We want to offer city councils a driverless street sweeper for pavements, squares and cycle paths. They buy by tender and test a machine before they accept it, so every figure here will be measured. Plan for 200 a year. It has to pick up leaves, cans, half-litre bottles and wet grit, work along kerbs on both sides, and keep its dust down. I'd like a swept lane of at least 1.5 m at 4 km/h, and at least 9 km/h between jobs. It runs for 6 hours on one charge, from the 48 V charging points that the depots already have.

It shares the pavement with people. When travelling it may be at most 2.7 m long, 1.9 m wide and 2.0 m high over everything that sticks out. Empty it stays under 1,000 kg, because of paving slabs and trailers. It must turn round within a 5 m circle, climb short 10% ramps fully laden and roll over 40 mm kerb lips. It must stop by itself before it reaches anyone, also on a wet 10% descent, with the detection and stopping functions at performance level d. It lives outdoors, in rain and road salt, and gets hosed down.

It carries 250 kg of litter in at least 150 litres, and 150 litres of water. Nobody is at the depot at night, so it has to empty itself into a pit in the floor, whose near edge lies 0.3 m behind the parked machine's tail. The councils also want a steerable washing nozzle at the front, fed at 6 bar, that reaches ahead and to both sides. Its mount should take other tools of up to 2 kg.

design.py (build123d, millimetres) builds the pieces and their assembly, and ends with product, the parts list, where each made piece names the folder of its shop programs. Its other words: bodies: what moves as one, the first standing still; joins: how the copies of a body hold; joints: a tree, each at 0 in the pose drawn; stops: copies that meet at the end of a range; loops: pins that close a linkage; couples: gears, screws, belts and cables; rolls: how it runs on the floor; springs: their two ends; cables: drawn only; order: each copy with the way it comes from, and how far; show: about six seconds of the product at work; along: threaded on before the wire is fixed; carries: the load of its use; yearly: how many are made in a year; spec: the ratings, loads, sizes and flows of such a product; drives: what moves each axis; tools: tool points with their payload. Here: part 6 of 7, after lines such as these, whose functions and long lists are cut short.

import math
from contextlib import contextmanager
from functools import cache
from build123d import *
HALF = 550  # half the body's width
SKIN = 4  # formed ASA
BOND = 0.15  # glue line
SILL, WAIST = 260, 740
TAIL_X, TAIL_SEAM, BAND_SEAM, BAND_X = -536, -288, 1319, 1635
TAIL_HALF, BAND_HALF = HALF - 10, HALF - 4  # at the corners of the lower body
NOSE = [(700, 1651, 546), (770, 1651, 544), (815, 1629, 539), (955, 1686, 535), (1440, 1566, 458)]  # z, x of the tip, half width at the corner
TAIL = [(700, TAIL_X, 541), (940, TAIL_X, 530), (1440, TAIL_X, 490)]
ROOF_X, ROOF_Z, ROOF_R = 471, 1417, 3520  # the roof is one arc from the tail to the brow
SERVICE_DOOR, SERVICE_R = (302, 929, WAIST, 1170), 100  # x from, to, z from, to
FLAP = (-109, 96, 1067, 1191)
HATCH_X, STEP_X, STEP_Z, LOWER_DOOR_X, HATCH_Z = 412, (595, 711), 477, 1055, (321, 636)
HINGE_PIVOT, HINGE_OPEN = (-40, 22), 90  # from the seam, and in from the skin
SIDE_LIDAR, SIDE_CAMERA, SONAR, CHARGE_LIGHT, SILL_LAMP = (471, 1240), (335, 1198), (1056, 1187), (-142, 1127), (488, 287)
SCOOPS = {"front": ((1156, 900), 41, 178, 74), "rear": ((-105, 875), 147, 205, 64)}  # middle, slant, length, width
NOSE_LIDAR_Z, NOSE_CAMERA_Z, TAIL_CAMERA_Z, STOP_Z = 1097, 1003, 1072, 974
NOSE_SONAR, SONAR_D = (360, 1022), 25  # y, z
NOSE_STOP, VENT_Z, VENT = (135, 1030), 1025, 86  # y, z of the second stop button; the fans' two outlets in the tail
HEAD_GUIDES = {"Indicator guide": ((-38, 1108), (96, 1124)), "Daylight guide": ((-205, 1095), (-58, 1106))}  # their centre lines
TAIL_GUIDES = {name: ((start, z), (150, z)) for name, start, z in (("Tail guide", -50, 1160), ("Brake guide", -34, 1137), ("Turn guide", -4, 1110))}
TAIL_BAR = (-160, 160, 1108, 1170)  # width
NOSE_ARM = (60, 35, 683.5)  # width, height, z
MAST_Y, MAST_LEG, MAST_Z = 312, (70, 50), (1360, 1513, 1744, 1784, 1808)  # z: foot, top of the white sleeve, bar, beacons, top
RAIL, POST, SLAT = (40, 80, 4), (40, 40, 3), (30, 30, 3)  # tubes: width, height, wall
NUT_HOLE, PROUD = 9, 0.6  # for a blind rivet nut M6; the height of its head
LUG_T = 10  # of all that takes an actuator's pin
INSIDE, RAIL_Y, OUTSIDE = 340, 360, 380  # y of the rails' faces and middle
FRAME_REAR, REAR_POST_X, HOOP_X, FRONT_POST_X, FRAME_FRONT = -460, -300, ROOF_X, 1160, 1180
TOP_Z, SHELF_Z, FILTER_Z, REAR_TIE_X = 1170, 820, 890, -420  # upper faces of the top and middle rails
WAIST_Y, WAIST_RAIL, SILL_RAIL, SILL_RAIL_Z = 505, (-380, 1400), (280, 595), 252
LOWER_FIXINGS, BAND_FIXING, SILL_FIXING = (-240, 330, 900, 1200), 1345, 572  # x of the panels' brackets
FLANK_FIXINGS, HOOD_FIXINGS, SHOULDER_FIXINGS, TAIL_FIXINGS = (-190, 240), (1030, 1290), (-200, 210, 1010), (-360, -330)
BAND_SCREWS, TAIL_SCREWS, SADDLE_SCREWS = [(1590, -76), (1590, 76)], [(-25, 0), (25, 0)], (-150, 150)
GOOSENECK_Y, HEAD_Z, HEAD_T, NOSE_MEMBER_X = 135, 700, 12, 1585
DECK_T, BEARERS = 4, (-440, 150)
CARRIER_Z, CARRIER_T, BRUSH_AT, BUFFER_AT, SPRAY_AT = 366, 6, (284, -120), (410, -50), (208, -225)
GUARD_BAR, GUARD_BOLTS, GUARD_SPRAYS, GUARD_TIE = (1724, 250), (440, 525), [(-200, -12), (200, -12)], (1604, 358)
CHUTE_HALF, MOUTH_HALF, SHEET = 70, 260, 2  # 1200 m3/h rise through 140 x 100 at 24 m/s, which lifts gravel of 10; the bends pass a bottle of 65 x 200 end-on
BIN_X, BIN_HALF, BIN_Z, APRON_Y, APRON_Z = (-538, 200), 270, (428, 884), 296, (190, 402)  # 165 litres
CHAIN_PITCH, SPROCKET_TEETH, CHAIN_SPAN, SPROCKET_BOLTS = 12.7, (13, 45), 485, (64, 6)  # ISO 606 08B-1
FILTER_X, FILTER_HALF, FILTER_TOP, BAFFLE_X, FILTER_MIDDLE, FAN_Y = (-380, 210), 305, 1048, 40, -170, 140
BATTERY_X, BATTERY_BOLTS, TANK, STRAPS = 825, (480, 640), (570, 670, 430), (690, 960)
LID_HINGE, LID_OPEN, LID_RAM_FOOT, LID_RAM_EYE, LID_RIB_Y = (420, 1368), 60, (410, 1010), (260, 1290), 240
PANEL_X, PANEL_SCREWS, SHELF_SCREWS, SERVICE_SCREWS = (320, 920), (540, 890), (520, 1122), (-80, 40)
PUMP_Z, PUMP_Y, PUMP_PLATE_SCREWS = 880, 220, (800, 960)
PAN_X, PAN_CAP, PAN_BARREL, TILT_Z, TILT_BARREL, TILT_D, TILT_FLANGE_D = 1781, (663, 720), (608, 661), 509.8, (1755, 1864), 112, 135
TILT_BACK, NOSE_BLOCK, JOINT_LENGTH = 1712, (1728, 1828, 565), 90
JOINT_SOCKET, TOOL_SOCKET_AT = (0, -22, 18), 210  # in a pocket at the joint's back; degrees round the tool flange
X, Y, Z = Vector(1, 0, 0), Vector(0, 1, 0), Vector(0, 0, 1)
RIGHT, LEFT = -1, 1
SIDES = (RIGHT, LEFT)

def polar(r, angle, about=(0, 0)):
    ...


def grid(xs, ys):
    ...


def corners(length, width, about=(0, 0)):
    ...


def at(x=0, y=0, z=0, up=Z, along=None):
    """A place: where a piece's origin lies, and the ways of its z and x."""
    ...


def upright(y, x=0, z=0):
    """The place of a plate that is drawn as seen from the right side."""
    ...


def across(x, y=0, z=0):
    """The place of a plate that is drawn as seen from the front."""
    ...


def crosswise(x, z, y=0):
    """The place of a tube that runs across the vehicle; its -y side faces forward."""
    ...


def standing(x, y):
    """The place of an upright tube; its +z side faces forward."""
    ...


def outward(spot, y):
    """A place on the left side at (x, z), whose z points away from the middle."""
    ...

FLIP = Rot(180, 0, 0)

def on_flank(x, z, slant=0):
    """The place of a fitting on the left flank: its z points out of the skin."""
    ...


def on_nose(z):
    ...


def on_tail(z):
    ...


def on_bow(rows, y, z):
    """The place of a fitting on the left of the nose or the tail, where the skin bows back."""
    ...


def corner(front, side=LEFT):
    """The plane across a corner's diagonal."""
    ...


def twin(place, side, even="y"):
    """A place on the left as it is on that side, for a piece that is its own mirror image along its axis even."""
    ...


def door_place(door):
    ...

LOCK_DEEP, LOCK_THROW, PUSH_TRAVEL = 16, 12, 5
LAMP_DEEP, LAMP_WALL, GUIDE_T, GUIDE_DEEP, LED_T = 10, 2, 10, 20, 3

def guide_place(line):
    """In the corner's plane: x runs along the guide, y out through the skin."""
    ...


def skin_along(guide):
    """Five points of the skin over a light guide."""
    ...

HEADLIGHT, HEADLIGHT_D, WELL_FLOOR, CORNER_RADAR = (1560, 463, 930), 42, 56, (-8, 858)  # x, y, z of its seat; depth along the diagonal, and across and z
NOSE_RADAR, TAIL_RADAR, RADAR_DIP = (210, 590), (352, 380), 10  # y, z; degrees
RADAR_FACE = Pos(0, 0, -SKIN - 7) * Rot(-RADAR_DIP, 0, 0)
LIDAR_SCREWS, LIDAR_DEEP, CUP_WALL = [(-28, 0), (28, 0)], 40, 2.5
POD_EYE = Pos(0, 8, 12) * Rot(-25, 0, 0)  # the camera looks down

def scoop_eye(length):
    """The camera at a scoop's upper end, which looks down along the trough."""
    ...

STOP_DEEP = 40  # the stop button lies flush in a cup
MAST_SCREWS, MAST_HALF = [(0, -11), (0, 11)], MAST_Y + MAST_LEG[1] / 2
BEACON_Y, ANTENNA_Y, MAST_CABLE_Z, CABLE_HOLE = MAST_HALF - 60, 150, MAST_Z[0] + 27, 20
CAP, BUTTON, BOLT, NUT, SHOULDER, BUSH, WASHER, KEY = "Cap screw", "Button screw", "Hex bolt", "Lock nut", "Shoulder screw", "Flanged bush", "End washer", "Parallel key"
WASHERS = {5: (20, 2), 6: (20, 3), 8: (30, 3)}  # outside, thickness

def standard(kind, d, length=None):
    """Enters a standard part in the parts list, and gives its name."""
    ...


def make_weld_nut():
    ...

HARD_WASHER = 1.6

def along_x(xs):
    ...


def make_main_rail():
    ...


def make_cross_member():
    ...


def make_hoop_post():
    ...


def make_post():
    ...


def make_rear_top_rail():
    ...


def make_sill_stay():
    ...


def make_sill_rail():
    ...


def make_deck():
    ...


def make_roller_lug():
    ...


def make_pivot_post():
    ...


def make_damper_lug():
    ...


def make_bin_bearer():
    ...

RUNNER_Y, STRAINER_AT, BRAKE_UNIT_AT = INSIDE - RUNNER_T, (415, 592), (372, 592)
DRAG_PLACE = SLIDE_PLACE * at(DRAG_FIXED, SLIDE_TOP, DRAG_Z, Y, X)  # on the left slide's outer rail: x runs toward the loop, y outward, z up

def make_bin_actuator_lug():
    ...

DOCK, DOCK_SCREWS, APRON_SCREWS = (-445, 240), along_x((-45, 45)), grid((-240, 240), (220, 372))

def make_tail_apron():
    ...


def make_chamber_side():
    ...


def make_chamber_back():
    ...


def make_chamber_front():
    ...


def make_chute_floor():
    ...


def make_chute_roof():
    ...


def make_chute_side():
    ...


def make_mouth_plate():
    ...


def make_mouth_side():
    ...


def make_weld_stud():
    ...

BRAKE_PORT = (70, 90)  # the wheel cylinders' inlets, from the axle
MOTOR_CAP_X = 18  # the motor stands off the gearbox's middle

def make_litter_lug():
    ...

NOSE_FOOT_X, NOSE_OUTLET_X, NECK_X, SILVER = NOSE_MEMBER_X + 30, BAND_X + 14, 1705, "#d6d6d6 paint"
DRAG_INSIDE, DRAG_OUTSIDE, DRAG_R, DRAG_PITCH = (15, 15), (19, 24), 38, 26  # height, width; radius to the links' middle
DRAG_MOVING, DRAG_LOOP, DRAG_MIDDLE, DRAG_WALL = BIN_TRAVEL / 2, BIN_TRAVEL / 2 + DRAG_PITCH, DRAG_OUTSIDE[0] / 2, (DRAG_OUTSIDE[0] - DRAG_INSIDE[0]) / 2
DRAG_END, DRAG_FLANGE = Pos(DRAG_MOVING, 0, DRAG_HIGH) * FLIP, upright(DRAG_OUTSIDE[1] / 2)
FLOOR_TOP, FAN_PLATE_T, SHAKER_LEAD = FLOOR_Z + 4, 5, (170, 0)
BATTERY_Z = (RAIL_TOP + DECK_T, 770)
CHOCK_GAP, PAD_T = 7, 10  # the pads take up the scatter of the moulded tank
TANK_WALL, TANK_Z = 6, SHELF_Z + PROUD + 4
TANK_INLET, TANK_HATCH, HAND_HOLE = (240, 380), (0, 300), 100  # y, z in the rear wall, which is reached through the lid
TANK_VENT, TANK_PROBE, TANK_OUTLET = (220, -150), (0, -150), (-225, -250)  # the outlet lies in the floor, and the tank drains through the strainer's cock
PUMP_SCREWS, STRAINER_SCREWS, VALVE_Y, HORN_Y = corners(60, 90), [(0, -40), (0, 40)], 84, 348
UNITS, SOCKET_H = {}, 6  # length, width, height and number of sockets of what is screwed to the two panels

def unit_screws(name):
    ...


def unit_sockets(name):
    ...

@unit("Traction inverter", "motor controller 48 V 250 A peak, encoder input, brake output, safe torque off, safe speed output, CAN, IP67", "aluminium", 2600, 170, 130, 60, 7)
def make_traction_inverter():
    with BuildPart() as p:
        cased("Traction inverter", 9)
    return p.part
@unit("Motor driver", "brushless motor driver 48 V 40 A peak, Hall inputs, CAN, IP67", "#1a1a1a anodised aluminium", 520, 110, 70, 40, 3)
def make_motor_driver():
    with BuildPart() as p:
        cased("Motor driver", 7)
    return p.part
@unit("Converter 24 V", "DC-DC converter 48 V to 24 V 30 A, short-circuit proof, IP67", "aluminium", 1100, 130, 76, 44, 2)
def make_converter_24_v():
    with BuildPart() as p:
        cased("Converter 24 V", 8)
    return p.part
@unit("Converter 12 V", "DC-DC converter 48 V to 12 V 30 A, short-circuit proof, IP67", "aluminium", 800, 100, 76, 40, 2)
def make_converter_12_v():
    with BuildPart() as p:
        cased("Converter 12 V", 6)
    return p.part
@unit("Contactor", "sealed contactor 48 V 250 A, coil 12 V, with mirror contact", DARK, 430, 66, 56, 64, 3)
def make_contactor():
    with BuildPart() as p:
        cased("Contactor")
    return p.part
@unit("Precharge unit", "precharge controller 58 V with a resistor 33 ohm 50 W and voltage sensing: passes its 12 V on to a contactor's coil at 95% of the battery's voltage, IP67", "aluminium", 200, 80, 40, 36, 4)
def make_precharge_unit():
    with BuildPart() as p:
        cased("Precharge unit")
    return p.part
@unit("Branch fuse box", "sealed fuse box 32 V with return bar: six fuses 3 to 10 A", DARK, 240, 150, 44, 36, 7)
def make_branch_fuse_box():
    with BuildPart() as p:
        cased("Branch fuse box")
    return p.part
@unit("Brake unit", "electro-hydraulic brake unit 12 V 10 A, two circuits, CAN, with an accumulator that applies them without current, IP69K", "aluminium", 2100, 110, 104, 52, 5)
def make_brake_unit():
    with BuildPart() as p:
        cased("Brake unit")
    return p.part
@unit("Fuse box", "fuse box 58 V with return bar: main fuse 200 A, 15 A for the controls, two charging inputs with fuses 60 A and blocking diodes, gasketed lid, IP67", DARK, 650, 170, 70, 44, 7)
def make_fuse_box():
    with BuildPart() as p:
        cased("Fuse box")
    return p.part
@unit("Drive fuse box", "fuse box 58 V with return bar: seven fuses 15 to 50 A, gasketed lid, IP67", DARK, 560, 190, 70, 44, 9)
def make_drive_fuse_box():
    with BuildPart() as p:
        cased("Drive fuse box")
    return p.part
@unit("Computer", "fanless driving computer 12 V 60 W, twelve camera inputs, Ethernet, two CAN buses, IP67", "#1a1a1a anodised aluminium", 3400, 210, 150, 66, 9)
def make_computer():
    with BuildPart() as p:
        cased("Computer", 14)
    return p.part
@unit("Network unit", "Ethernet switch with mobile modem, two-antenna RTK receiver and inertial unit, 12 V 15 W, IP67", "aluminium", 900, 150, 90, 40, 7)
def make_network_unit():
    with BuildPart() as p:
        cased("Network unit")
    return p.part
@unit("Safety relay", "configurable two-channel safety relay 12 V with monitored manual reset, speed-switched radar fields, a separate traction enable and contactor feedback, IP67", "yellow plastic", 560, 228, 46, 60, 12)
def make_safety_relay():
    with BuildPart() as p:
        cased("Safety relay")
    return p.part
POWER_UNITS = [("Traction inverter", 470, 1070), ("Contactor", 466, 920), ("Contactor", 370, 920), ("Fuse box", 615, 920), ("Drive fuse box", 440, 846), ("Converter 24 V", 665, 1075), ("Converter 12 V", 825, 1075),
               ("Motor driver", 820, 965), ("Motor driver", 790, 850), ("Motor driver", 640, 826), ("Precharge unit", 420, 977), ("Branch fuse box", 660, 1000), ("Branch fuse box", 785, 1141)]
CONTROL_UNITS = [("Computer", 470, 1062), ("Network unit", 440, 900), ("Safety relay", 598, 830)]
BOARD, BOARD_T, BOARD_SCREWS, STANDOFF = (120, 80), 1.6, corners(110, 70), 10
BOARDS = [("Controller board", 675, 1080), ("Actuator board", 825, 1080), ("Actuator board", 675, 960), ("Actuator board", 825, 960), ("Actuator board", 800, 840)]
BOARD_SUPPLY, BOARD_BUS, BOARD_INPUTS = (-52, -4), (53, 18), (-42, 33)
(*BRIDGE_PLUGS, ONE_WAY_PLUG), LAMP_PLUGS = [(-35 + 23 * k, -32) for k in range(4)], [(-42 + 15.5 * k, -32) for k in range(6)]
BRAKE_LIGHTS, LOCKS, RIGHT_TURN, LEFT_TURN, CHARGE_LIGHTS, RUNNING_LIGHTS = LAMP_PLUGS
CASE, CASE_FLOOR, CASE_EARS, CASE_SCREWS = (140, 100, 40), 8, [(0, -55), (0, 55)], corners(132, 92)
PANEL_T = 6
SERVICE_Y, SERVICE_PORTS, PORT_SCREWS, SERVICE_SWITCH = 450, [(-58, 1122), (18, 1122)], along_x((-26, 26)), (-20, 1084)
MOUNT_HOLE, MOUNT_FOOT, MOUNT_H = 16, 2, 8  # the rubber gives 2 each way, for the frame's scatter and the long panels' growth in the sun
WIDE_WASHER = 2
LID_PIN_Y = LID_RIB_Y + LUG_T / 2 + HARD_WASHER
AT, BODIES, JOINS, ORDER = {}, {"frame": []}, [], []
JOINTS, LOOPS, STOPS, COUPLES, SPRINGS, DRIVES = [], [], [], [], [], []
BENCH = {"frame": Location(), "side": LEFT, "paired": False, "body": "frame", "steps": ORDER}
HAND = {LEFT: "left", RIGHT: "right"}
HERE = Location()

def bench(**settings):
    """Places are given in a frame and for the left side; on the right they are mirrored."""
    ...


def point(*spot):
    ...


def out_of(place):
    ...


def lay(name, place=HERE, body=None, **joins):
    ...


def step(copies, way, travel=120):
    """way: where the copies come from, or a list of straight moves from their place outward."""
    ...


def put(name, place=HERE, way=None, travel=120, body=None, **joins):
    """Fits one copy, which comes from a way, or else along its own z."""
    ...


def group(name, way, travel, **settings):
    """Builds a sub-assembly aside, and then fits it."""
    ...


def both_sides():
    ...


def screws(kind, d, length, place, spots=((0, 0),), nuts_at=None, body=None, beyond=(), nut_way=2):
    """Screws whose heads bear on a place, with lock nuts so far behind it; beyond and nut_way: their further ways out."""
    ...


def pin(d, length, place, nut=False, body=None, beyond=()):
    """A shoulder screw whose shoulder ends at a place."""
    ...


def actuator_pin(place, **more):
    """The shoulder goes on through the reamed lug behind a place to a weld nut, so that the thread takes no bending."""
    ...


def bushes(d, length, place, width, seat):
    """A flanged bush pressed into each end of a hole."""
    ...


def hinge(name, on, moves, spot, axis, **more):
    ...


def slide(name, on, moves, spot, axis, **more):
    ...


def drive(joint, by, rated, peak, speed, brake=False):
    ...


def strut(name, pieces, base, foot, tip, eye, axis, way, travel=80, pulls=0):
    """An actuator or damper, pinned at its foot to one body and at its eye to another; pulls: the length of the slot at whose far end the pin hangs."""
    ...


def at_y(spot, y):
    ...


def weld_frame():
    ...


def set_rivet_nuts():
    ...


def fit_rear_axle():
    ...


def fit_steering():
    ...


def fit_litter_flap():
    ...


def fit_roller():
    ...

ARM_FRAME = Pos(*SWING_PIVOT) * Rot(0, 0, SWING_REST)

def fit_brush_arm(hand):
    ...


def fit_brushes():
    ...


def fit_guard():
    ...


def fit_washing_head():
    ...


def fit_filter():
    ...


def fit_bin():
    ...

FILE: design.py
def fit_battery_and_water():
    put("Battery", Pos(BATTERY_X, 0), travel=900)
    for side in both_sides():
        screws(BOLT, 8, 25, Pos(BATTERY_X, 0, BATTERY_Z[0] + 6), corners(*BATTERY_BOLTS)[1::2], 6 + DECK_T, beyond=[Y * 300])
    with group("shelf", [Z * 40, Y * 1000], 0):
        shelf = put("Shelf", Pos(0, 0, TANK_Z - 2))
        for x in STRAPS:
            put("Shelf joist", crosswise(x, TANK_Z - 19), -Z, weld=shelf)
        for out, size in ((X, TANK[0]), (-X, TANK[0]), (Y, TANK[1]), (-Y, TANK[1])):
            place = at(BATTERY_X, 0, TANK_Z, out, Z.cross(out)) * Pos(0, 0, size / 2 + CHOCK_GAP)
            put("Tank pad", place * Pos(0, 0, -PAD_T), Z, glue=put("Tank chock", place, Z, weld=shelf))
    for side in both_sides():
        screws(BUTTON, 6, 16, Pos(0, RAIL_Y, TANK_Z), along_x(SHELF_SCREWS), beyond=[Y * 250])
    with group("tank", Z, 600):
        tank = put("Water tank", Pos(BATTERY_X, 0, TANK_Z))
        put("Tank elbow", Pos(BATTERY_X, 0, TANK_Z) * Pos(*TANK_OUTLET) * FLIP, press=tank)
        for name, (y, z) in (("Tank fitting", TANK_INLET), ("Tank hatch", TANK_HATCH)):
            put(name, at(BATTERY_X - TANK[0] / 2, y, TANK_Z + z, -X), press=tank)
        for spot in (TANK_VENT, TANK_PROBE):
            place = Pos(BATTERY_X, 0, TANK_Z + TANK[2]) * Pos(*spot)
            fitting = put("Tank fitting", place, press=tank)
        put("Level probe", place * Pos(0, 0, 24), travel=440, press=fitting)
    for x in STRAPS:
        put("Tank strap", across(x), Z)
    screws(BUTTON, 6, 16, Pos(0, 0, TOP_Z + PROUD + SHEET), grid(STRAPS, (-RAIL_Y, RAIL_Y)))
    with group("pumps", [X * 8, Z * 500], 0, frame=across(FRAME_FRONT + PROUD + 6, 0, PUMP_Z)):
        put("Pump plate", Pos(0, -PUMP_Z, -3))
        for name, place, spots in (("Mist pump", Pos(-PUMP_Y, 0) * Rot(0, 0, 180), PUMP_SCREWS), ("Wash pump", Pos(PUMP_Y, 0), PUMP_SCREWS),
                                   ("Head junction", Pos(VALVE_Y, 0), STRAINER_SCREWS), ("Water valve", Pos(-VALVE_Y, 0), STRAINER_SCREWS), ("Horn", Pos(HORN_Y, 0), STRAINER_SCREWS)):
            put(name, place)
            screws(CAP, 5, 12, place * Pos(0, 0, 6), spots)
    screws(BUTTON, 6, 20, across(FRAME_FRONT + PROUD + 6), grid((-RAIL_Y, RAIL_Y), PUMP_PLATE_SCREWS))
    with bench(side=RIGHT):  # behind the hatch
        put("Strainer", outward(STRAINER_AT, INSIDE))
        screws(CAP, 5, 12, outward(STRAINER_AT, INSIDE + 6), STRAINER_SCREWS)


def fit_electrics():
    face = OUTSIDE + PROUD + PANEL_T
    for side in both_sides():
        put("Power panel" if side == LEFT else "Control panel", upright(face - PANEL_T / 2), Y)
        screws(BUTTON, 6, 20, outward((0, 0), face), grid(PANEL_SCREWS, (20 - SHELF_Z, 20 - TOP_Z)))
        for name, *spot in POWER_UNITS if side == LEFT else CONTROL_UNITS:
            put(name, outward(spot, face))
            screws(BUTTON, 4, 8, outward(spot, face + 3), unit_screws(name))
        with group("service bracket", [Y * 60, Z * 160], 0):
            put("Service bracket", across(sum(SERVICE_SCREWS) / 2))
            put("Reset button" if side == LEFT else "Key switch", outward(SERVICE_SWITCH, SERVICE_Y))
            put("Panel nut", outward(SERVICE_SWITCH, SERVICE_Y - 4) * FLIP)
        screws(BUTTON, 6, 16, Pos(0, RAIL_Y, TOP_Z + PROUD + 4), along_x(SERVICE_SCREWS))
        for name, spot in zip(("Water filler", "Isolator") if side == LEFT else ("Charge socket", "Level gauge"), SERVICE_PORTS):
            put(name, outward(spot, SERVICE_Y))
            screws(BUTTON, 4, 8, outward(spot, SERVICE_Y + 3), PORT_SCREWS)
        step([lay("Dock contact", outward(DOCK, APRON_Y)), lay("Dock feeler", upright(APRON_Y + 20, *DOCK))], Y)
        screws(CAP, 5, 12, outward(DOCK, APRON_Y + 7), DOCK_SCREWS)
    for name, *spot in BOARDS:
        case = upright(-face, *spot)
        place = case * Pos(0, 0, CASE_FLOOR)
        put("Board case", case)
        screws(BUTTON, 4, 8, case * Pos(0, 0, 3), CASE_EARS)
        step([lay("Standoff", place * Pos(*hole)) for hole in BOARD_SCREWS], -Y)
        put(name, place * Pos(0, 0, STANDOFF))
        screws(CAP, 3, 6, place * Pos(0, 0, STANDOFF + BOARD_T), BOARD_SCREWS)
        put("Board lid", case * Pos(0, 0, CASE[2]))
        screws(CAP, 3, 10, case * Pos(0, 0, CASE[2] + 3), CASE_SCREWS)
    put("Brake unit", outward(BRAKE_UNIT_AT, INSIDE))
    screws(BUTTON, 4, 8, outward(BRAKE_UNIT_AT, INSIDE + 3), unit_screws("Brake unit"))


def fit_lid():
    face = LID_PIN_Y
    for side in both_sides():
        ram = strut(f"{HAND[side]} lid actuator", ("Lid actuator case", "Lid actuator rod"), "frame", at_y(LID_RAM_FOOT, face + 20), "lid", at_y(LID_RAM_EYE, face + 20), -Y, Z, 400)
        actuator_pin(outward(LID_RAM_FOOT, face), beyond=[Z * 70, -Y * 22, Z * 400])
    with group("lid", Z, 300, body="lid"):
        lid = put("Lid")
        for side in both_sides():
            rib = put("Lid rib", upright(LID_RIB_Y), -Z, glue=put("Lid tape", upright(LID_RIB_Y), -Z, glue=lid))
            bushes(10, 5, outward(LID_HINGE, LID_RIB_Y), LUG_T, rib)
            put("Hard washer", outward(LID_RAM_EYE, face - HARD_WASHER), travel=20)
    hinge("lid", "frame", "lid", at_y(LID_HINGE, 0), Y, range=[0, LID_OPEN])
    for side in both_sides():
        pin(10, 12, outward(LID_HINGE, LID_RIB_Y - 6))
        pin(10, 40, outward(LID_RAM_EYE, face), body="lid", beyond=[Y * 280])
    drive("lid", ram, 112, 178, 6, True)


def lidar(place, panel):
    put("Lidar bezel", place, glue=panel)
    put("Dome lidar", place)
    screws(BUTTON, 4, 10, place * Pos(0, 0, -LIDAR_DEEP - CUP_WALL) * FLIP, LIDAR_SCREWS)


def camera_pod(place, panel):
    put("Camera", place * POD_EYE, glue=put("Camera pod", place, glue=panel))


def camera_scoop(which, panel):
    middle, slant, length, _ = SCOOPS[which]
    place = on_flank(*middle, slant) * Pos(0, 0, -SKIN - 2 * BOND)
    with group(f"{which} scoop", -out_of(place), 80):
        put("Camera", place * scoop_eye(length), glue=put(f"{which.title()} scoop", place, glue=panel))


def corner_lamp(name, guides, front, panel):
    out = corner(front).z_dir
    body = put(f"{name} lamp", HERE, out, glue=panel)
    for guide, line in guides.items():
        place = corner(front).location * guide_place(line)
        put(guide.replace("guide", "LEDs"), place, -out, 40, glue=put(guide, place, out, glue=body))
    put(f"{name} lens", HERE, out, glue=body)


def headlight(panel):
    out = corner(True).z_dir
    body = put("Corner window", HERE, out, glue=panel)
    put("Headlight", across(*HEADLIGHT), -X, 40, glue=body)
    put("Corner radar", corner(True).location * Pos(*CORNER_RADAR, WELL_FLOOR - LAMP_WALL), -out, 40, glue=body)
    put("Corner lens", HERE, out, glue=body)


def stop_button(place, panel):
    put("Stop cup", place, glue=panel)
    put("Stop button", place * Pos(0, 0, -STOP_DEEP))
    put("Panel nut", place * Pos(0, 0, -STOP_DEEP - CUP_WALL) * FLIP)

def safety_radar(tip, half, spot, panel, crown=0):
    """crown: how far the skin bulges over the seat."""
    place = on_bow([(0, tip, half), (WAIST, tip, half)], *spot) * Pos(0, 0, -crown)
    put("Safety radar", place * RADAR_FACE, -out_of(place * RADAR_FACE), 40, glue=put("Radar seat", place, -out_of(place), 40, glue=panel))


def seam(x, y, way, deep=0):
    """A spot on a door's seam in the skin's frame, with the way across the door from there."""
    return at(x, y, -deep, Z.cross(way), way)


def door_catch(name, skin, catch, panel, hung=True):
    body, place = f"{HAND[BENCH['side']]} {name.lower()} catch", skin * seam(*catch)
    case, slider, way, travel = ("Flap catch", "Flap plunger", Plane(place).y_dir, PUSH_TRAVEL) if name == "Flap" else ("Door catch", "Door bolt", -Plane(place).x_dir, LOCK_THROW)
    pair = [lay(case, place, glue=panel), lay(slider, place, body)]
    step(pair, [way * (travel if hung else 0), -out_of(skin) * 40])
    slide(body, "frame", body, (place * Pos(0, LOCK_DEEP)).position, way, range=[0, travel], holds_by=pair)


def door(name, place, skin, panel, hinges, catch, caught=True, cord=None):
    body, inward = f"{HAND[BENCH['side']]} {name.lower()}", -out_of(skin)
    leaf = put(name, place, -inward, body=body)
    for spot in hinges:
        pair = [lay("Hinge base", skin * seam(*spot), glue=panel), lay("Hinge arm", skin * seam(*spot), body, glue=leaf)]
        step(pair, inward, 40)
    put("Flap strike" if name == "Flap" else "Door strike", skin * seam(*catch), inward, 20, body, glue=leaf)
    if cord:
        put("Cord mount", skin * cord * Pos(0, 0, -SKIN - 0.1) * FLIP, inward, 20, body, glue=leaf)
    if caught:
        door_catch(name, skin, catch, panel)
    pivot = skin * seam(*spot) * Pos(*HINGE_PIVOT)
    pushed_in, freed = (-1, PUSH_TRAVEL) if name == "Flap" else (0, LOCK_THROW)
    hinge(body, "frame", body, pivot.position, -out_of(pivot), range=[pushed_in, HINGE_OPEN], holds_by=pair, after={f"{body} catch": freed})
    STOPS.append({"joint": body, "at": HINGE_OPEN, "between": pair})


def bracket_place(x, y, z, up=Z):
    return at(x, y, z, Y.cross(up), Y)


def hang_upper(waist, shoulder, panel):
    for name, xs, y, z in (("Waist bracket", waist, WAIST_Y, WAIST), ("Shoulder bracket", shoulder, RAIL_Y, TOP_Z)):
        step([lay(name, bracket_place(x, y, z), glue=panel) for x in xs], -Y, 40)


HAND_WAYS, HAND_WAY_Y = (-345, 290, SILL_FIXING, 1080), 440  # where a hand reaches up between frame and shell


def hidden_screws(kind, d, length, place, xs, drop=0):
    for x in xs:
        way = min(HAND_WAYS, key=lambda way: abs(way - x))
        beyond = [-Z * drop, Y * (HAND_WAY_Y - place.position.Y), X * (way - x), -Z * (place.position.Z + 20)]
        if drop:
            put("Wide washer", place * Pos(x, 0), [-Z * length, *beyond])
        screws(kind, d, length, place * Pos(0, 0, WIDE_WASHER if drop else 0), [(x, 0)], beyond=beyond)


def lower_bracket(seat, panel):
    """On its rubber mount, which stands on a seat whose x points to the panel."""
    bracket = put("Lower bracket", seat * Pos(0, 0, MOUNT_FOOT) * Rot(90, 0, 0), -Plane(seat).x_dir, glue=panel)
    put("Panel mount", seat, travel=15, press=bracket)


def screw_upper(waist, shoulder):
    hidden_screws(CAP, 5, 10, Pos(0, WAIST_Y, WAIST - SLAT[2]) * FLIP, waist, SLAT[1])
    hidden_screws(CAP, 5, 10, Pos(0, RAIL_Y, TOP_Z - POST[2]) * FLIP, shoulder, POST[1])


def fit_lower_panels():
    under, sill = WAIST - SLAT[1] - PROUD, SILL_RAIL_Z + 15 + PROUD
    with group("nose band", X, 400):
        band = put("Nose band")
        for side in both_sides():
            lower_bracket(Pos(BAND_FIXING, WAIST_Y - 0.1) * Rot(0, 0, -1) * at(0, 0, under, -Z, Y), band)
            safety_radar(BAND_X, BAND_HALF, NOSE_RADAR, band, 0.22)
        for spot in BAND_SCREWS:
            lower_bracket(Pos(*spot, HEAD_Z + HEAD_T), band)
    screws(BUTTON, 6, 16, Pos(0, 0, HEAD_Z + HEAD_T + MOUNT_H), BAND_SCREWS)
    for side in both_sides():
        with group("lower flank", Y, 300):
            flank, skin, leaf = put("Lower flank"), on_flank(0, 0), upright(HALF - SKIN / 2)
            for x in LOWER_FIXINGS:
                lower_bracket(at(x, WAIST_Y, under, -Z, Y), flank)
            lower_bracket(at(SILL_FIXING, WAIST_Y, sill, Z, Y), flank)
            put("Sill lamp", on_flank(*SILL_LAMP), glue=flank)
            safety_radar(TAIL_X, TAIL_HALF, TAIL_RADAR, flank)
            door("Lower door", leaf, skin, flank, [(LOWER_DOOR_X, -z, -X) for z in (375, 545)], (790, -HATCH_Z[1], Y), cord=Pos(860, -590))
            door("Hatch", leaf, skin, flank, [(x, -HATCH_Z[1], Y) for x in (500, 655)], (HATCH_X, -520, X))
        hidden_screws(BUTTON, 6, 20, Pos(0, WAIST_Y, under - MOUNT_H) * FLIP, (*LOWER_FIXINGS, BAND_FIXING))
        hidden_screws(BUTTON, 6, 20, Pos(0, WAIST_Y, sill + MOUNT_H), [SILL_FIXING])


def fit_tail():
    with group("tail", -X, 300):
        tail = put("Tail panel")
        place = on_tail((TAIL_BAR[2] + TAIL_BAR[3]) / 2)
        put("Tail LED strip", place, X, glue=put("Tail bar", place, glue=tail))
        camera_pod(on_tail(TAIL_CAMERA_Z), tail)
        stop_button(on_tail(STOP_Z), tail)
        put("Tail bracket", at(REAR_TIE_X, 0, TOP_Z + PROUD, Y, -X), X, glue=tail)
        for side in both_sides():
            corner_lamp("Tail", TAIL_GUIDES, False, tail)
            put("Tail vent", on_bow(TAIL, FAN_Y, VENT_Z), glue=tail)
            put("Tail rib", Pos(0, 0, WAIST + PROUD + 4), X - Y, glue=tail)
    screws(BUTTON, 6, 16, crosswise(REAR_TIE_X, TOP_Z + PROUD + 3), TAIL_SCREWS)
    spots = grid(TAIL_FIXINGS, (-WAIST_Y, WAIST_Y))
    step([lay(standard(WASHER, 6), Pos(*spot, WAIST + PROUD + 8)) for spot in spots], Z, 20)
    screws(BUTTON, 6, 30, Pos(0, 0, WAIST + PROUD + 8 + WASHERS[6][1]), spots)
    put("Lid seal", HERE, [X * 3, Z * 200], glue=tail)


def fit_arch():
    with group("saddle", [X * 12, Z * 300], 0):
        saddle = put("Roof saddle")
        for name in ("Rear gutter", "Front gutter"):
            put(name, HERE, -Z, 260, glue=saddle)
        put("Saddle rib", across(HOOP_X + PROUD + 26), -Z, glue=saddle)
        for side in both_sides():
            put("Mast patch", Pos(ROOF_X, 0), glue=saddle)
    place = across(HOOP_X + PROUD + 32, 0, MAST_Z[0] - 20)
    step([lay(standard(WASHER, 6), place * Pos(y, 0)) for y in SADDLE_SCREWS], X, 20)
    screws(BUTTON, 6, 30, place * Pos(0, 0, WASHERS[6][1]), along_x(SADDLE_SCREWS))
    with group("arch", Z, 200, frame=Pos(ROOF_X, 0)):
        middle = MAST_Z[2] + 20
        bar = put("Mast bar", crosswise(0, middle))
        legs = {}
        for side in both_sides():
            legs[side] = put("Mast leg", standing(0, MAST_Y), -Z, weld=bar)
            put("Mast sole", Pos(0, MAST_Y, MAST_Z[0] + 6), -Z, weld=legs[side])
        for side in both_sides():
            put("Mast sleeve", standing(0, MAST_Y), -Z, 200, glue=legs[side])
            put("Mast grommet", across(MAST_LEG[0] / 2, MAST_Y, MAST_CABLE_Z), press=legs[side])
            put("Tube plug", outward((0, middle), MAST_HALF), press=bar)
            step([lay("Beacon cover", Pos(0, BEACON_Y, MAST_Z[3]), glue=bar), lay("Beacon lamp", Pos(0, BEACON_Y, MAST_Z[3]))], Z)
            put("Antenna", Pos(0, ANTENNA_Y, MAST_Z[3]), glue=bar)
        put("Mast camera", across(MAST_LEG[0] / 2, 0, middle + 11), glue=bar)
    for side in both_sides():
        screws(CAP, 8, 16, Pos(ROOF_X, MAST_Y, MAST_Z[0] - POST[2]) * FLIP, MAST_SCREWS, beyond=[-Z * 70])


SERVICE_HALF = (SERVICE_DOOR[1] - SERVICE_DOOR[0]) / 2
SERVICE_CATCH = (-SERVICE_HALF, 0, X)


def seal_door(hand, panel):
    """Flank and hood each carry half of the seal, so that either comes off alone."""
    place = twin(door_place(SERVICE_DOOR), BENCH["side"], "x")
    with bench(side=LEFT):
        put(f"{HAND[hand].title()} door seal", place, -out_of(place), 40, glue=panel)


def fit_upper_flanks():
    for side in both_sides():
        with group("upper flank", Y, 300):
            flank = put("Upper flank", glue=["Lid seal-1", "Front gutter-1"])
            seal_door(side, flank)
            lidar(on_flank(*SIDE_LIDAR), flank)
            camera_pod(on_flank(*SIDE_CAMERA), flank)
            camera_scoop("rear", flank)
            put("Charge light", on_flank(*CHARGE_LIGHT), glue=flank)
            hang_upper(FLANK_FIXINGS, SHOULDER_FIXINGS[:2], flank)
            place, a = door_place(FLAP), (FLAP[1] - FLAP[0]) / 2
            door("Flap", place, place, flank, [(a, 0, -X)], (-a, 0, X))
            door_catch("Service door", door_place(SERVICE_DOOR), SERVICE_CATCH, flank, hung=False)
        screw_upper(FLANK_FIXINGS, SHOULDER_FIXINGS[:2])


def fit_hood():
    with group("hood", X, 1400):
        hood = put("Hood")
        lidar(on_nose(NOSE_LIDAR_Z), hood)
        camera_pod(on_nose(NOSE_CAMERA_Z), hood)
        stop_button(on_bow(NOSE, *NOSE_STOP), hood)
        for side in both_sides():
            place = door_place(SERVICE_DOOR)
            corner_lamp("Head", HEAD_GUIDES, True, hood)
            headlight(hood)
            seal_door(-side, hood)
            put("Grille", HERE, X, glue=hood)
            put("Sonar", on_flank(*SONAR), -out_of(on_flank(*SONAR)), 40, glue=hood)
            put("Nose sonar", on_bow(NOSE, *NOSE_SONAR), glue=hood)
            camera_scoop("front", hood)
            hang_upper(HOOD_FIXINGS, SHOULDER_FIXINGS[2:], hood)
            door("Service door", place, place, hood, [(SERVICE_HALF, y, -X, 0.85) for y in (-80, 80)], SERVICE_CATCH, caught=False, cord=place.inverse() * on_flank(560, 1110))
    for side in both_sides():
        screw_upper(HOOD_FIXINGS, SHOULDER_FIXINGS[2:])


weld_frame()
set_rivet_nuts()
fit_rear_axle()
fit_steering()
fit_battery_and_water()
fit_litter_flap()
fit_roller()
for brush_side in both_sides():
    fit_brush_arm(HAND[brush_side])
fit_guard()
fit_filter()
fit_bin()
fit_electrics()
fit_lower_panels()
fit_tail()
fit_lid()
fit_arch()
fit_upper_flanks()
fit_hood()
fit_washing_head()
fit_brushes()


CABLES = []
POWER, WIRE, HOSE = "#e06a10 rubber", "black rubber", "#202428 rubber"


def cable(d, finish, start, *route):
    """start and the last of route: (body, point, the way out of the plug); between them points on the frame, or (body, point)."""
    (x, y, z), onward = start[1], route[0] if not isinstance(route[0][0], str) else route[0][1]
    if 400 < abs(y) < 470 and abs(onward[0] - x) > 250:  # off a panel, it turns at once
        route = ((x + math.copysign(70, onward[0] - x), math.copysign(495, y), z + 25), *route)
    stations = [("frame", stop) if len(stop) == 3 and not isinstance(stop[0], str) else stop for stop in (start, *route)]
    spots = [Vector(*stop[1]) for stop in stations]
    ways = [Vector(start[2]), *((b - a).normalized() + (c - b).normalized() for a, b, c in zip(spots, spots[1:], spots[2:])), -Vector(route[-1][2])]
    CABLES.append({"d": d, "finish": finish, "through": [[stop[0], [round(c, 1) for c in spot], [round(c, 3) for c in way.normalized()]] for stop, spot, way in zip(stations, spots, ways)]})


def plug(name, number, spot, way):
    """A cable's end on a copy, given in the piece's own frame."""
    place = AT[name][number - 1]
    body = next(body for body, copies in BODIES.items() if f"{name}-{number}" in copies)
    return body, tuple((place * Pos(*spot)).position), tuple((place * Pos(way)).position - place.position)


def socket(name, k, number=1):
    return plug(name, number, (*unit_sockets(name)[k], UNITS[name][2] + SOCKET_H), Z)


@cache
def board_plug(number, spot):
    """A socket in a case's lid, with its pigtail to the board; board 0 is the controller."""
    cable(4, WIRE, plug("Board lid", number + 1, (*spot, 0), -Z), plug("Actuator board" if number else "Controller board", number or 1, (*spot, BOARD_T), Z))
    return plug("Board lid", number + 1, (*spot, 3 + SOCKET_H), Z)


def branch(volts, k):
    """Socket 0 is the inlet; each other one has a fuse."""
    return socket("Branch fuse box", k, 1 if volts == 24 else 2)


def patch(d, finish, a, b):
    """A lead between two units on one panel."""
    cable(d, finish, a, ((a[1][0] + b[1][0]) / 2, math.copysign(max(abs(a[1][1]), abs(b[1][1])) + 45, a[1][1]), (a[1][2] + b[1][2]) / 2), b)


def junction(k):
    return plug("Head junction", 1, (*corners(20, 32)[k], 34), Z)


def mirrored(side, *spots):
    return [(x, y * side, z) for x, y, z in spots]


def on_arm(side, body, *spot):
    with bench(side=side, frame=ARM_FRAME):
        return f"{HAND[side]} {body}", tuple(point(*spot))


def low_way(side, lift=0):
    """From a panel forward, under the waist rail's outrigger."""
    return mirrored(side, (880, 470 + lift / 2, 790), (980, 440, 680 + lift), (1200, 420, 665 + lift))


def high_way(side, lift=0):
    """From a panel forward, under the top rail."""
    return mirrored(side, (880, 480, 1105 + lift), (1020, 425, 1100 + lift), (1200, 415, 1090 + lift))


def rear_way(side, lift=0):
    return mirrored(side, (330, 490, 1030 + lift), (180, 410, 1060 + lift), (70, 330, 1085 + lift))


def over_way(side, lift=0):
    """From one panel to the other, over the tank."""
    return mirrored(side, (620 + lift, 480, 1150), (620 + lift, 420, 1250), (620 + lift, 290, 1290), (620 + lift, -290, 1290), (620 + lift, -420, 1250), (620 + lift, -480, 1150))


def cross_way(side, lift=0):
    """From one side to the other, behind the steering head."""
    return mirrored(side, (1235, 330, 700 + lift), (1222, 200, 740 + lift), (1222, -200, 740 + lift), (1270, -330, 690 + lift))


def arm_way(side, v):
    return [*mirrored(side, (1440, 330 - v / 2, 660)), on_arm(side, "swing bracket", 70, v, 600), on_arm(side, "swing bracket", 120, v, 540)]


def drag_way(lane):
    """Back along the outside of the left runner, over it into the drag chain, round its loop, and from its moving end down to the tip motor."""
    low = DRAG_MIDDLE
    turn = [(*polar(28 - lane, angle, (-66, 28)), low) for angle in (90, 135, 180, 225, 270)]
    bend = [(x, lane, z) for x, z in (polar(DRAG_R, angle, (DRAG_LOOP, low + DRAG_R)) for angle in range(-90, 91, 30))]
    fixed = [(200, 56 - lane, -23), (0, 56 - lane, low), *turn, *((x, lane, low) for x in (-DRAG_PITCH - 6, 0, DRAG_MOVING)), *bend]
    moving = [(-13, -lane, low), (-DRAG_PITCH - 6, -lane, low), (-62, 4 - lane, low + 4), (-84 - lane, 26 - lane, 32), (-80 - lane, 66, 58), (-30, 96 - lane, 96), (4 - lane, 98, 147)]
    return [*(tuple((DRAG_PLACE * Pos(*spot)).position) for spot in fixed), *(("bin carriage", tuple((DRAG_PLACE * DRAG_END * Pos(*spot)).position)) for spot in moving)]


BRAKE_WAY = [(560, 510, 830), (530, 450, 730), (470, 450, 600)]


def lay_power():
    poles = [plug("Battery", 1, (x, 322, BATTERY_Z[1] - 60), Y) for x in (-240, -200)]
    cable(11, POWER, poles[0], (560, 430, 740), (400, 470, 800), (120, 430, 930), plug("Isolator", 1, (0, 17.8, -20), Y))
    cable(11, POWER, plug("Isolator", 1, (17.8, 0, -20), X), (250, 425, 1040), (455, 505, 850), socket("Fuse box", 0))
    cable(11, WIRE, poles[1], (630, 440, 735), (635, 490, 840), socket("Fuse box", 4))
    cable(11, POWER, socket("Fuse box", 1), (527, 500, 900), socket("Contactor", 2))
    patch(11, POWER, socket("Contactor", 0), socket("Contactor", 2, 2))
    for k in (0, 2):  # across the second contactor
        patch(5, POWER, socket("Contactor", k, 2), socket("Precharge unit", k))
    cable(11, POWER, socket("Contactor", 0, 2), (372, 505, 965), socket("Traction inverter", 0))
    cable(11, WIRE, socket("Fuse box", 4), (530, 505, 965), socket("Traction inverter", 1))
    cable(11, POWER, socket("Contactor", 0, 2), (350, 505, 860), socket("Drive fuse box", 0))
    cable(11, WIRE, socket("Fuse box", 6), (520, 510, 850), socket("Drive fuse box", 1))
    fused = [socket("Drive fuse box", k) for k in range(2, 9)]
    for start, end in [(socket("Fuse box", 5), socket("Converter 12 V", 0)), (fused[3], socket("Converter 24 V", 0)), *((fused[3 + k], socket("Motor driver", 0, k)) for k in (1, 2, 3))]:
        cable(8, POWER, start, ((start[1][0] + end[1][0]) / 2, 485, (start[1][2] + end[1][2]) / 2), end)
    for d, finish, k, z in ((20, WIRE, 2, 25), (7, WIRE, 3, -25)):  # phases; encoder and brake
        cable(d, finish, socket("Traction inverter", k), (410 + z, 510, 960), (380 + z, 440, 760), (420, 420, 470), (425, 310, 370), (250, 260, 320 + z / 2), ("rear axle", (0, 300, 325 + z / 2)), plug("Transaxle", 1, (-170, 250, z), Y))
    cable(10, POWER, socket("Motor driver", 2, 1), *low_way(LEFT, -20), (1235, 370, 560), (1240, 300, 420), plug("Roller motor", 1, (54, 0, 240), X))
    for number, side in enumerate(SIDES, 1):
        cable(8, WIRE, socket("Motor driver", 2, number + 1), *low_way(LEFT, 10 * number - 10), *(cross_way(LEFT) if side == RIGHT else []), *arm_way(side, -28),
              on_arm(side, "brush head", 200, -45, 440), plug("Brush motor", number, (MOTOR_CAP_X + 35, 0, CARRIER_Z + 36), X))
    cable(8, POWER, fused[2], *high_way(LEFT), (1240, 200, 1090), plug("Steering servo", 1, (-45, 14, 228), Z))
    for number, side in enumerate(SIDES, 1):
        cable(8, POWER, fused[number - 1], *rear_way(LEFT, 9 * number), (20, 90 + 130 * side, 1150), plug("Fan scroll", number, (48, 0, 120), X))
    cable(10, POWER, socket("Fuse box", 2), *rear_way(LEFT, -6), (70, -200, 1085), (-10, -300, 1100), (-50, -360, 1110), plug("Charge socket", 1, (0, 0, -30), -Z))
    for volts in (24, 12):
        patch(10, POWER, socket(f"Converter {volts} V", 1), branch(volts, 0))
    for k in (1, 2, 3, 4):
        cable(7, WIRE, branch(24, k), *over_way(LEFT, 7 * k), board_plug(k, BOARD_SUPPLY))
    cable(6, WIRE, branch(24, 5), *high_way(LEFT, -10), (1250, 200, 1000), (1265, 100, 920), junction(3))
    for k, end in enumerate((socket("Computer", 8), socket("Network unit", 6), board_plug(0, BOARD_SUPPLY), socket("Safety relay", 3))):
        cable(7, WIRE, branch(12, k + 1), *over_way(LEFT, -7 * k), end)
    cable(7, WIRE, branch(12, 5), (640, 505, 1000), *BRAKE_WAY, socket("Brake unit", 4))
    for k, end in ((2, socket("Contactor", 1)), (4, socket("Precharge unit", 1)), (5, socket("Traction inverter", 5)), (8, socket("Traction inverter", 6))):
        cable(5, WIRE, socket("Safety relay", k), *over_way(RIGHT, -21), end)
    patch(5, WIRE, socket("Precharge unit", 3), socket("Contactor", 1, 2))  # the second contactor's coil
    cable(5, WIRE, branch(12, 6), *high_way(LEFT, -20), (1225, 375, 990), plug("Horn", 1, (10, 24, 22), Y))
    for number, side in enumerate(SIDES, 1):
        cable(5, WIRE, branch(12, 6), *high_way(LEFT, -20), *([(1290, 280, 1110), (1290, -300, 1110)] if side == RIGHT else []), (1440, side * 450, 950), plug("Headlight", number, (10, 0, -56), -Z))
    cable(5, WIRE, socket("Safety relay", 5), *over_way(RIGHT, -21), *BRAKE_WAY, socket("Brake unit", 3))

def lay_data():
    bus = [socket("Computer", 7), *(board_plug(k, BOARD_BUS) for k in (0, 1, 3, 2, 4))]
    drivers = [socket("Traction inverter", 4), *(socket("Motor driver", 1, k) for k in (1, 2, 3))]
    for a, b in [*zip(bus, bus[1:]), *zip(drivers, drivers[1:]), (socket("Computer", 6), socket("Network unit", 5)), (socket("Safety relay", 2), board_plug(0, BOARD_INPUTS))]:
        patch(5, WIRE, a, b)
    cable(5, WIRE, drivers[-1], *BRAKE_WAY[1:], socket("Brake unit", 2))
    for number, side in enumerate(SIDES, 1):
        cable(5, WIRE, drivers[0], *rear_way(LEFT, 18 + 6 * number), (20, 100 + 130 * side, 1190), plug("Fan scroll", number, (48, 0, 138), X))
    cable(5, WIRE, socket("Computer", 7), *over_way(RIGHT, -28), drivers[0])
    cable(5, WIRE, bus[-1], (740, -450, 800), (740, -400, 720), plug("Battery", 1, (-85, -300, 700), -Y))
    cable(5, WIRE, socket("Computer", 5), *high_way(RIGHT), (1240, -200, 1090), plug("Steering servo", 1, (-45, -14, 228), Z))
    cable(5, WIRE, socket("Computer", 5), *high_way(RIGHT), (1380, -150, 950), plug("Steering encoder", 1, (0, 0, 22), Z))

    def to_skin(start, end, lift):
        """To a sensor or lamp: along the top rail on the right, and across behind the nose, under the roof or ahead of the tail."""
        (x, y, z), near = end[1], tuple(Vector(end[1]) + Vector(end[2]) * 45 + Z * 12)
        if x > 1000:
            route = high_way(RIGHT, lift) + [(1290, -300, 1130 + lift)] * (y > -250) + [(1290, 280, 1130 + lift), (1230, 410, 1120 + lift)][:1 + (x < 1300)] * (y > 250) if x > 1300 or y > 0 else high_way(RIGHT, lift)[:2]
        elif x > -300:
            route = over_way(RIGHT, lift - 40)[:5] + [(420, 430, 1205), (290, 440, 1150), (150, 460, 990), (-60, 465, 1020)] * (x < 0) if y > 0 else [(300, -470, 1010), (-60, -460, 1020)] * (x < 0) + [(x + 40, -480, 1140)] * (x > 0)
        else:
            over_ducts = [(-345, -220, 1165 + lift), (-350, 270 if y > 250 else 50, 1165 + lift), (-400, 290 if y > 250 else 60, 1100 + lift)]
            route = rear_way(RIGHT, lift) + [(-60, -290, 1170 + lift), (-300, -290, 1120 + lift)] + (over_ducts if y > -250 else [])
            near = (x + 25, y * 0.9, min(z, 1115)) if abs(y) > 250 else near
        cable(5, WIRE, start, *route, near, end)

    for number in range(1, len(AT["Camera"]) + 1):
        to_skin(socket("Computer", number % 5), plug("Camera", number, (0, 0, -24), -Z), 6)
    for number in (1, 2, 3):
        to_skin(socket("Network unit", number), plug("Dome lidar", number, (0, 0, -LIDAR_DEEP - 8), -Z), -6)
    to_skin(board_plug(0, RUNNING_LIGHTS), plug("Tail LED strip", 1, (60, 0, 2), -Z), 12)
    to_skin(socket("Safety relay", 0), plug("Stop button", 2, (0, 0, -47), -Z), 0)
    for number, turn in enumerate((RIGHT_TURN, LEFT_TURN), 1):
        to_skin(board_plug(0, RUNNING_LIGHTS), plug("Headlight", number, (-10, 0, -56), -Z), 12)
        for light, output in (("Indicator", turn), ("Daylight", RUNNING_LIGHTS), ("Tail", RUNNING_LIGHTS), ("Brake", BRAKE_LIGHTS), ("Turn", turn)):
            x, y = skin_along(f"{light} guide")[2]
            to_skin(board_plug(0, output), plug(f"{light} LEDs", number, (x, y - GUIDE_DEEP - LED_T, 0), -Y), 12)
    for number, side in enumerate(SIDES, 1):
        way = low_way(RIGHT, 27) + (cross_way(RIGHT, 8) if side == LEFT else [])
        cable(5, WIRE, socket("Safety relay", 6), *way, *mirrored(side, (1470, 225, 630), (1555, 206, 602)), plug("Safety radar", number, (0, 0, -22), -Z))
        way = over_way(RIGHT, 28) + [(560, 510, 820)] if side == LEFT else []
        cable(5, WIRE, socket("Safety relay", 9), *way, *mirrored(side, (420, 498, 780), (330, 462, 715), (250, 412, 605), (-250, 412, 585), (-400, 410, 520), (-440, 385, 400)), plug("Safety radar", number + 2, (0, 0, -22), -Z))
    cable(5, WIRE, socket("Safety relay", 10), (600, -480, 780), (545, -410, 700), (515, -300, 700), (400, -220, 640), plug("Bin switch", 1, (0, 38, 14), Z))
    key_switch = plug("Key switch", 1, (0, 0, -44), -Z)
    cable(5, WIRE, socket("Safety relay", 11), *rear_way(RIGHT, -16)[:2], (20, -365, 1070), key_switch)
    cable(5, WIRE, key_switch, (10, -345, 1082), (85, -290, 1072), (85, 290, 1072), (10, 345, 1082), plug("Reset button", 1, (0, 0, -44), -Z))
    cable(5, WIRE, socket("Computer", 5), *high_way(RIGHT, -12), (1215, -200, 1058), (1215, 280, 1030), plug("Horn", 1, (-10, 24, 22), Y))
    for number, side in enumerate(SIDES, 1):
        to_skin(socket("Computer", 5), plug("Corner radar", number, (0, 0, -22), -Z), -12)
        to_skin(socket("Computer", 5), plug("Sonar", number, (0, 0, -24), -Z), -12)
        to_skin(socket("Computer", 5), plug("Nose sonar", number, (0, 0, -24), -Z), -12)
        to_skin(board_plug(0, CHARGE_LIGHTS), plug("Charge light", number, (0, 30, -12), -Z), 12)
        other_side = over_way(RIGHT, 35) + [(560, 510, 820)] if side == LEFT else [(560, -480, 860)]
        cable(5, WIRE, board_plug(0, RUNNING_LIGHTS), *other_side, *mirrored(side, (540, 440, 700), (500, 450, 400)), plug("Sill lamp", number, (0, 0, -26), -Z))
        locks = [plug("Door catch", k, (-35, 26, 0), Y) for k in (2 * number - 1, 2 * number, 4 + number)]  # lower door, hatch and service door, in a chain
        for start in (board_plug(0, LOCKS), socket("Safety relay", 7)):
            cable(5, WIRE, start, *other_side, *mirrored(side, (640, 460, 730), (760, 470, 680)), locks[0])
        cable(5, WIRE, locks[0], *mirrored(side, (740, 465, 675), (440, 470, 675), (385, 480, 560)), locks[1])
        cable(5, WIRE, locks[1], *mirrored(side, (350, 478, 570), (290, 470, 740), (270, 470, 910)), locks[2])
        cable(9, POWER if side == LEFT else WIRE, socket("Fuse box", 3 if side == LEFT else 6), (540, 495, 850), (420, 490, 790), (330, 450, 720), (250, 400, 600), (-250, 400, 580), (-385, 400, 520), (-395, 375, 380),
              *([(-345, 314, 372), (-328, 270, 372), (-328, 200, 372), (-328, -200, 372), (-328, -270, 372), (-345, -314, 372), (-390, -330, 340)] if side == RIGHT else []), plug("Dock contact", number, (28, 35 * (1 if side == RIGHT else -1) * side, 20), X))
        mast = [*mirrored(side, (600, MAST_Y, 1360), (525, MAST_Y, MAST_Z[0] + 26), (499, MAST_Y, MAST_Z[0] + 28), (ROOF_X, MAST_Y, 1420), (ROOF_X, MAST_Y, 1460), (ROOF_X, MAST_Y, MAST_Z[2] - 30), (ROOF_X, MAST_Y, MAST_Z[2] + 2), (ROOF_X, MAST_Y - 18, MAST_Z[2] + 20))]
        up = over_way(RIGHT, 42)[:2] + [(680, -290, 1290), (680, 250, 1300)] * (side == LEFT)
        cable(4, WIRE, board_plug(0, RUNNING_LIGHTS), *up, *mast, plug("Beacon cover", number, (0, 0, 0), -Z))
        cable(4, WIRE, socket("Network unit", 0), *up, *mast, (ROOF_X, side * (ANTENNA_Y + 30), MAST_Z[2] + 15), plug("Antenna", number, (0, 0, 0), -Z))
        if side == RIGHT:
            cable(4, WIRE, socket("Computer", 0), *up, *mast, (ROOF_X, -250, MAST_Z[2] + 22), (ROOF_X - 4, -50, MAST_Z[2] + 24), plug("Mast camera", 1, (0, -5, 0), -Z))
    gauge = plug("Level gauge", 1, (17.8, 0, -14), X)
    for start in (BOARD_INPUTS, CHARGE_LIGHTS):  # its low-water contact; its supply
        cable(5, WIRE, board_plug(0, start), (480, -500, 1150), (250, -425, 1100), gauge)
    cable(4, WIRE, plug("Level probe", 1, (-13, 0, 7), -X), (640, -200, 1300), (540, -400, 1230), (400, -430, 1190), (250, -425, 1100), gauge)
    cable(5, WIRE, socket("Safety relay", 0), *rear_way(RIGHT), (-60, -290, 1170), (-300, -290, 1110), (-405, -250, 1070), (-410, -150, STOP_Z + 10), (-405, -40, STOP_Z), plug("Stop button", 1, (0, 0, -47), -Z))
    cable(5, WIRE, socket("Safety relay", 1), *low_way(RIGHT, 20), (1480, -262, 615), (1603, -258, 550), (1630, -295, 380), (GUARD_BAR[0] - 4, -270, 296), plug("Safety edge", 1, (3, -240, 14), Z))
    cable(5, WIRE, board_plug(3, BOARD_BUS), *high_way(RIGHT, -18), (1215, -200, 1045), (1215, 20, 1020), (1245, 80, 950), junction(1))
    cable(6, WIRE, junction(2), (1255, 100, 820), (1228, 95, 740), (1240, 85, 684), (1400, 72, 676), (1520, 4, 684), (1570, -3, NOSE_ARM[2] + 4), (1700, 0, NOSE_ARM[2] + 3), plug("Servo joint", 1, JOINT_SOCKET, -Y))
    cable(6, WIRE, junction(0), (1250, 50, 820), (1222, -50, 750), (1240, -85, 680), (1400, -85, 664), (1520, -14, 676), (1570, 0, NOSE_ARM[2] - 3), (1600, 0, NOSE_ARM[2] - 3), (1638, -3.5, NOSE_ARM[2] + 1), (NOSE_OUTLET_X + 1, -3, 667), (BAND_X + 24, -4, 656),
          (1690, -10, 654), (1711, -14, 632), (1689, -18, 611), (1667, -22, 633), (1689, -26, 655), (1712, -10, 625), ("pan", (1716, 50, 580)), ("pan", (1738, 88, TILT_Z + 22)), ("pan", (1743, 62, TILT_Z)), plug("Servo joint", 2, JOINT_SOCKET, -Y))


def lay_actuators():
    outputs = {board: iter(BRIDGE_PLUGS) for board in (1, 2, 3, 4)}

    def load(board, *route):
        cable(6, WIRE, board_plug(board, ONE_WAY_PLUG), *route)

    def actuator(board, *route):
        cable(6, WIRE, board_plug(board, next(outputs[board])), *route)
        cable(4, WIRE, board_plug(board, BOARD_INPUTS), *route)  # its position signal

    gland = (18, 42, 0), -X
    for number, side in enumerate(SIDES, 1):
        way = low_way(RIGHT, -7 * number) + (cross_way(RIGHT, -10) if side == LEFT else [])
        actuator(number + 1, *way, *mirrored(side, (1420, 290, 640)), on_arm(side, "swing bracket", 75, 62, 560), on_arm(side, "swing bracket", 90, 92, 470), plug("Actuator case", number + 1, (35, 30, 19 * side), Z * side))
        actuator(number + 1, *way[:6], *mirrored(side, (1225, 170, 640)), plug("Swing actuator case", number, *gland))
    actuator(1, (640, -480, 780), (600, -430, 640), (550, -410, 430), plug("Actuator case", 1, *gland))
    actuator(3, *low_way(RIGHT, -21)[:2], (1040, -410, 480), (1090, -340, 420), (1085, -260, 425), plug("Flap actuator case", 1, (35, 30, -19), -Z))
    to_left = [*over_way(RIGHT, -35), (570, 510, 820), (550, 450, 730)]
    for number, side in enumerate(SIDES, 1):
        actuator(4, *(to_left if side == LEFT else [(600, -470, 770)]), *mirrored(side, (550, 400, 670), (535, 325, 625)), plug("Bin actuator case", number, *gland))
    for d, output, lane in ((6, next(outputs[4]), -3.5), (4, BOARD_INPUTS, 3.5)):  # of the kind that is made for drag chains
        cable(d, WIRE, board_plug(4, output), *to_left, (515, 405 - lane, 692), (435, 398 - lane, 692), *drag_way(lane), plug("Tip motor", 1, (CHAIN_SPAN + 100 - lane, -11, 114), Y))
    load(4, *high_way(RIGHT, -18), (1245, -200, 1040), plug("Water valve", 1, (0, 16, 58), Y))
    load(3, *high_way(RIGHT, -18), (1240, -330, 1010), plug("Mist pump", 1, (60, -34, 39), -Y))
    load(2, *high_way(RIGHT, -18), (1215, -200, 1050), (1215, 200, 1030), plug("Wash pump", 1, (60, 34, 39), Y))
    x = FILTER_MIDDLE + SHAKER_LEAD[0]
    load(1, (590, -495, 1055), *rear_way(RIGHT, -8), (10, -60, 1120), *((x, 0, FILTER_TOP + z) for z in (30, 8, -4, -16)), (-40, 0, 1005), plug("Filter shaker", 1, (26, 0, 28), X))
    for number, side in enumerate(SIDES, 1):
        way = over_way(RIGHT, -50)[:3] + [(515, -190, 1270), (500, -150, 1180), (430, side * 170, 1060)]
        actuator(1, *way, plug("Lid actuator case", number, (35, 42, 19 * side), Z * side))


def lay_hoses():
    cable(22, HOSE, plug("Water filler", 1, (0, 0, -30), -Z), (-50, 350, 1108), (60, 230, 1130), (250, 170, 1160), (430, 200, 1200), plug("Tank fitting", 1, (0, 0, 24), Z))
    cable(20, HOSE, plug("Tank elbow", 1, (-40, 0, 16), -X), (470, -255, 805), (350, -310, 750), (315, -374, 650), plug("Strainer", 1, (-26, 0, 34), -X))
    for k, side in enumerate(SIDES):  # brake hoses: they pass onto the trailing arms near their pivots
        way = [(420, 415, 520), (425, 400, 410), (430, 300, 440), (440, 200, 450), (440, -200, 450), (430, -310, 420), (405, -398, 405)] if side == RIGHT else [(345, 420, 500)]
        cable(10, HOSE, socket("Brake unit", 1 - k), *way, *mirrored(side, (325, 402, 370)), ("rear axle", (220, side * 385, 325)), plug("Transaxle", 1, (BRAKE_PORT[0], side * 401, BRAKE_PORT[1]), Y * -side))
    inlet, outlet = ((-75, 0, 92), Z), ((-45, 0, 92), Z)
    cable(22, HOSE, plug("Tank fitting", 2, (0, 0, 24), Z), (1100, -175, 1300), (1200, -250, 1210), (1330, -330, 980), (1300, -385, 720), ("frame", (1205, -385, 480), Z))  # vent and overflow, open to the road
    cable(14, HOSE, plug("Strainer", 1, (0, 26, 34), Y), (445, -398, 675), (560, -396, 670), (1130, -396, 670), (1215, -350, 760), (1217, -140, 795), plug("Water valve", 1, (0, -22, 30), -Y))
    cable(12, HOSE, plug("Water valve", 1, (0, 22, 30), Y), (1260, -95, 955), (1320, -125, 915), plug("Mist pump", 1, *inlet))
    cable(12, HOSE, plug("Water valve", 1, (22, 0, 30), X), (1217, -25, 925), (1222, 60, 955), (1320, 120, 920), plug("Wash pump", 1, *inlet))
    for number, side in enumerate(SIDES, 1):
        way = [(1380, -200, 830)] + [(1500, -100, 770), (1480, 200, 740)] * (side == LEFT)
        cable(10, HOSE, plug("Mist pump", 1, *outlet), *way, *arm_way(side, -70), on_arm(side, "brush head", 200, -150, 450), plug("Spray holder", number, (0, 0, 18), Z))
        cable(10, HOSE, plug("Mist pump", 1, *outlet), *way, *mirrored(side, (1520, 255, 610), (1603, 262, 550), (1650, 280, 420), (GUARD_BAR[0] - 8, 215, 335)),
              plug("Long spray holder", number, (0, 0, 56), Z))
    cable(6, HOSE, plug("Wash pump", 1, *outlet), (1330, 190, 830), (1240, 110, 740), (1235, 85, 695), (1400, 80, 668), (1520, 14, 680), (1570, 4.5, NOSE_ARM[2] + 2), (1600, 4.5, NOSE_ARM[2] + 2), (1638, 4, NOSE_ARM[2] + 1),
          (BAND_X + 15, 3.5, 667), (BAND_X + 24, 4, 656), (1690, 8, 654), (1711, 12, 632), (1689, 16, 611), (1667, 20, 633), (1689, 24, 655), (1713, 22, 628), (1709, 10, 590),
          ("pan", (TILT_BACK - 6, 2, TILT_Z + 40)), ("pan", (TILT_BACK - 9, 0, TILT_Z + 12)), ("pan", (TILT_BACK - 3, 0, TILT_Z)), ("pan", (TILT_BACK + 8, 0, TILT_Z)), plug("Water swivel", 1, (0, 0, 22), Z))
    cable(5, WIRE, plug("Servo joint", 2, (-45, 0, PAN_X - TILT_BACK - 13), -X), ("pan", (1800, 0, 438)), ("pan", (1848, 30, 412)), plug("Tool socket", 1, (0, 0, 14), Z))  # the joint's tool output


def lay_check_cords():
    """Tied round a rail, each comes taut just before its door's hinges reach their stop, and takes a push on the open door."""
    for number, side in enumerate(SIDES, 1):
        for mount, route in ((number, [(860, 528, 480), (900, 510, 520), (900, WAIST_Y, WAIST - SLAT[1])]), (number + 2, [(565, 512, 900), (600, 508, 940), (600, 480, 1140), (600, OUTSIDE, TOP_Z + 3)])):
            *slack, end = mirrored(side, *route)
            cable(3, "grey plastic", plug("Cord mount", mount, (0, 0, 11), Z), *slack, ("frame", end, -Z if mount == number else Y * side))


lay_power()
lay_data()
lay_actuators()
lay_hoses()
lay_check_cords()


if __name__ == "__main__":
    assembly = Compound(children=[
        *[place * make_cross_member() for place in AT["Cross member"]],  # Cross member
        *[place * make_chamber_back() for place in AT["Chamber back"]],  # Chamber back
        *[place * make_chamber_front() for place in AT["Chamber front"]],  # Chamber front
        *[place * make_chamber_side() for place in AT["Chamber side"]],  # Chamber side
        *[place * make_weld_nut() for place in AT["Weld nut"]],  # Weld nut
        *[place * make_chute_side() for place in AT["Chute side"]],  # Chute side
        *[place * make_chute_floor() for place in AT["Chute floor"]],  # Chute floor
        *[place * make_chute_roof() for place in AT["Chute roof"]],  # Chute roof
        *[place * make_mouth_plate() for place in AT["Mouth plate"]],  # Mouth plate
        *[place * make_mouth_side() for place in AT["Mouth side"]],  # Mouth side
        *[place * make_weld_stud() for place in AT["Weld stud"]],  # Weld stud
        *[place * make_litter_lug() for place in AT["Litter lug"]],  # Litter lug
        *[place * make_main_rail() for place in AT["Main rail"]],  # Main rail
        *[place * make_pivot_post() for place in AT["Pivot post"]],  # Pivot post
        *[place * make_damper_lug() for place in AT["Damper lug"]],  # Damper lug
        *[place * make_roller_lug() for place in AT["Roller lug"]],  # Roller lug
        *[place * make_sill_stay() for place in AT["Sill stay"]],  # Sill stay
        *[place * make_sill_rail() for place in AT["Sill rail"]],  # Sill rail
        *[place * make_deck() for place in AT["Deck"]],  # Deck
        *[place * make_bin_actuator_lug() for place in AT["Bin actuator lug"]],  # Bin actuator lug
        *[place * make_bin_bearer() for place in AT["Bin bearer"]],  # Bin bearer
        *[place * make_tail_apron() for place in AT["Tail apron"]],  # Tail apron
        *[place * make_post() for place in AT["Post"]],  # Post
        *[place * make_hoop_post() for place in AT["Hoop post"]],  # Hoop post
        *[place * make_rear_top_rail() for place in AT["Rear top rail"]],  # Rear top rail
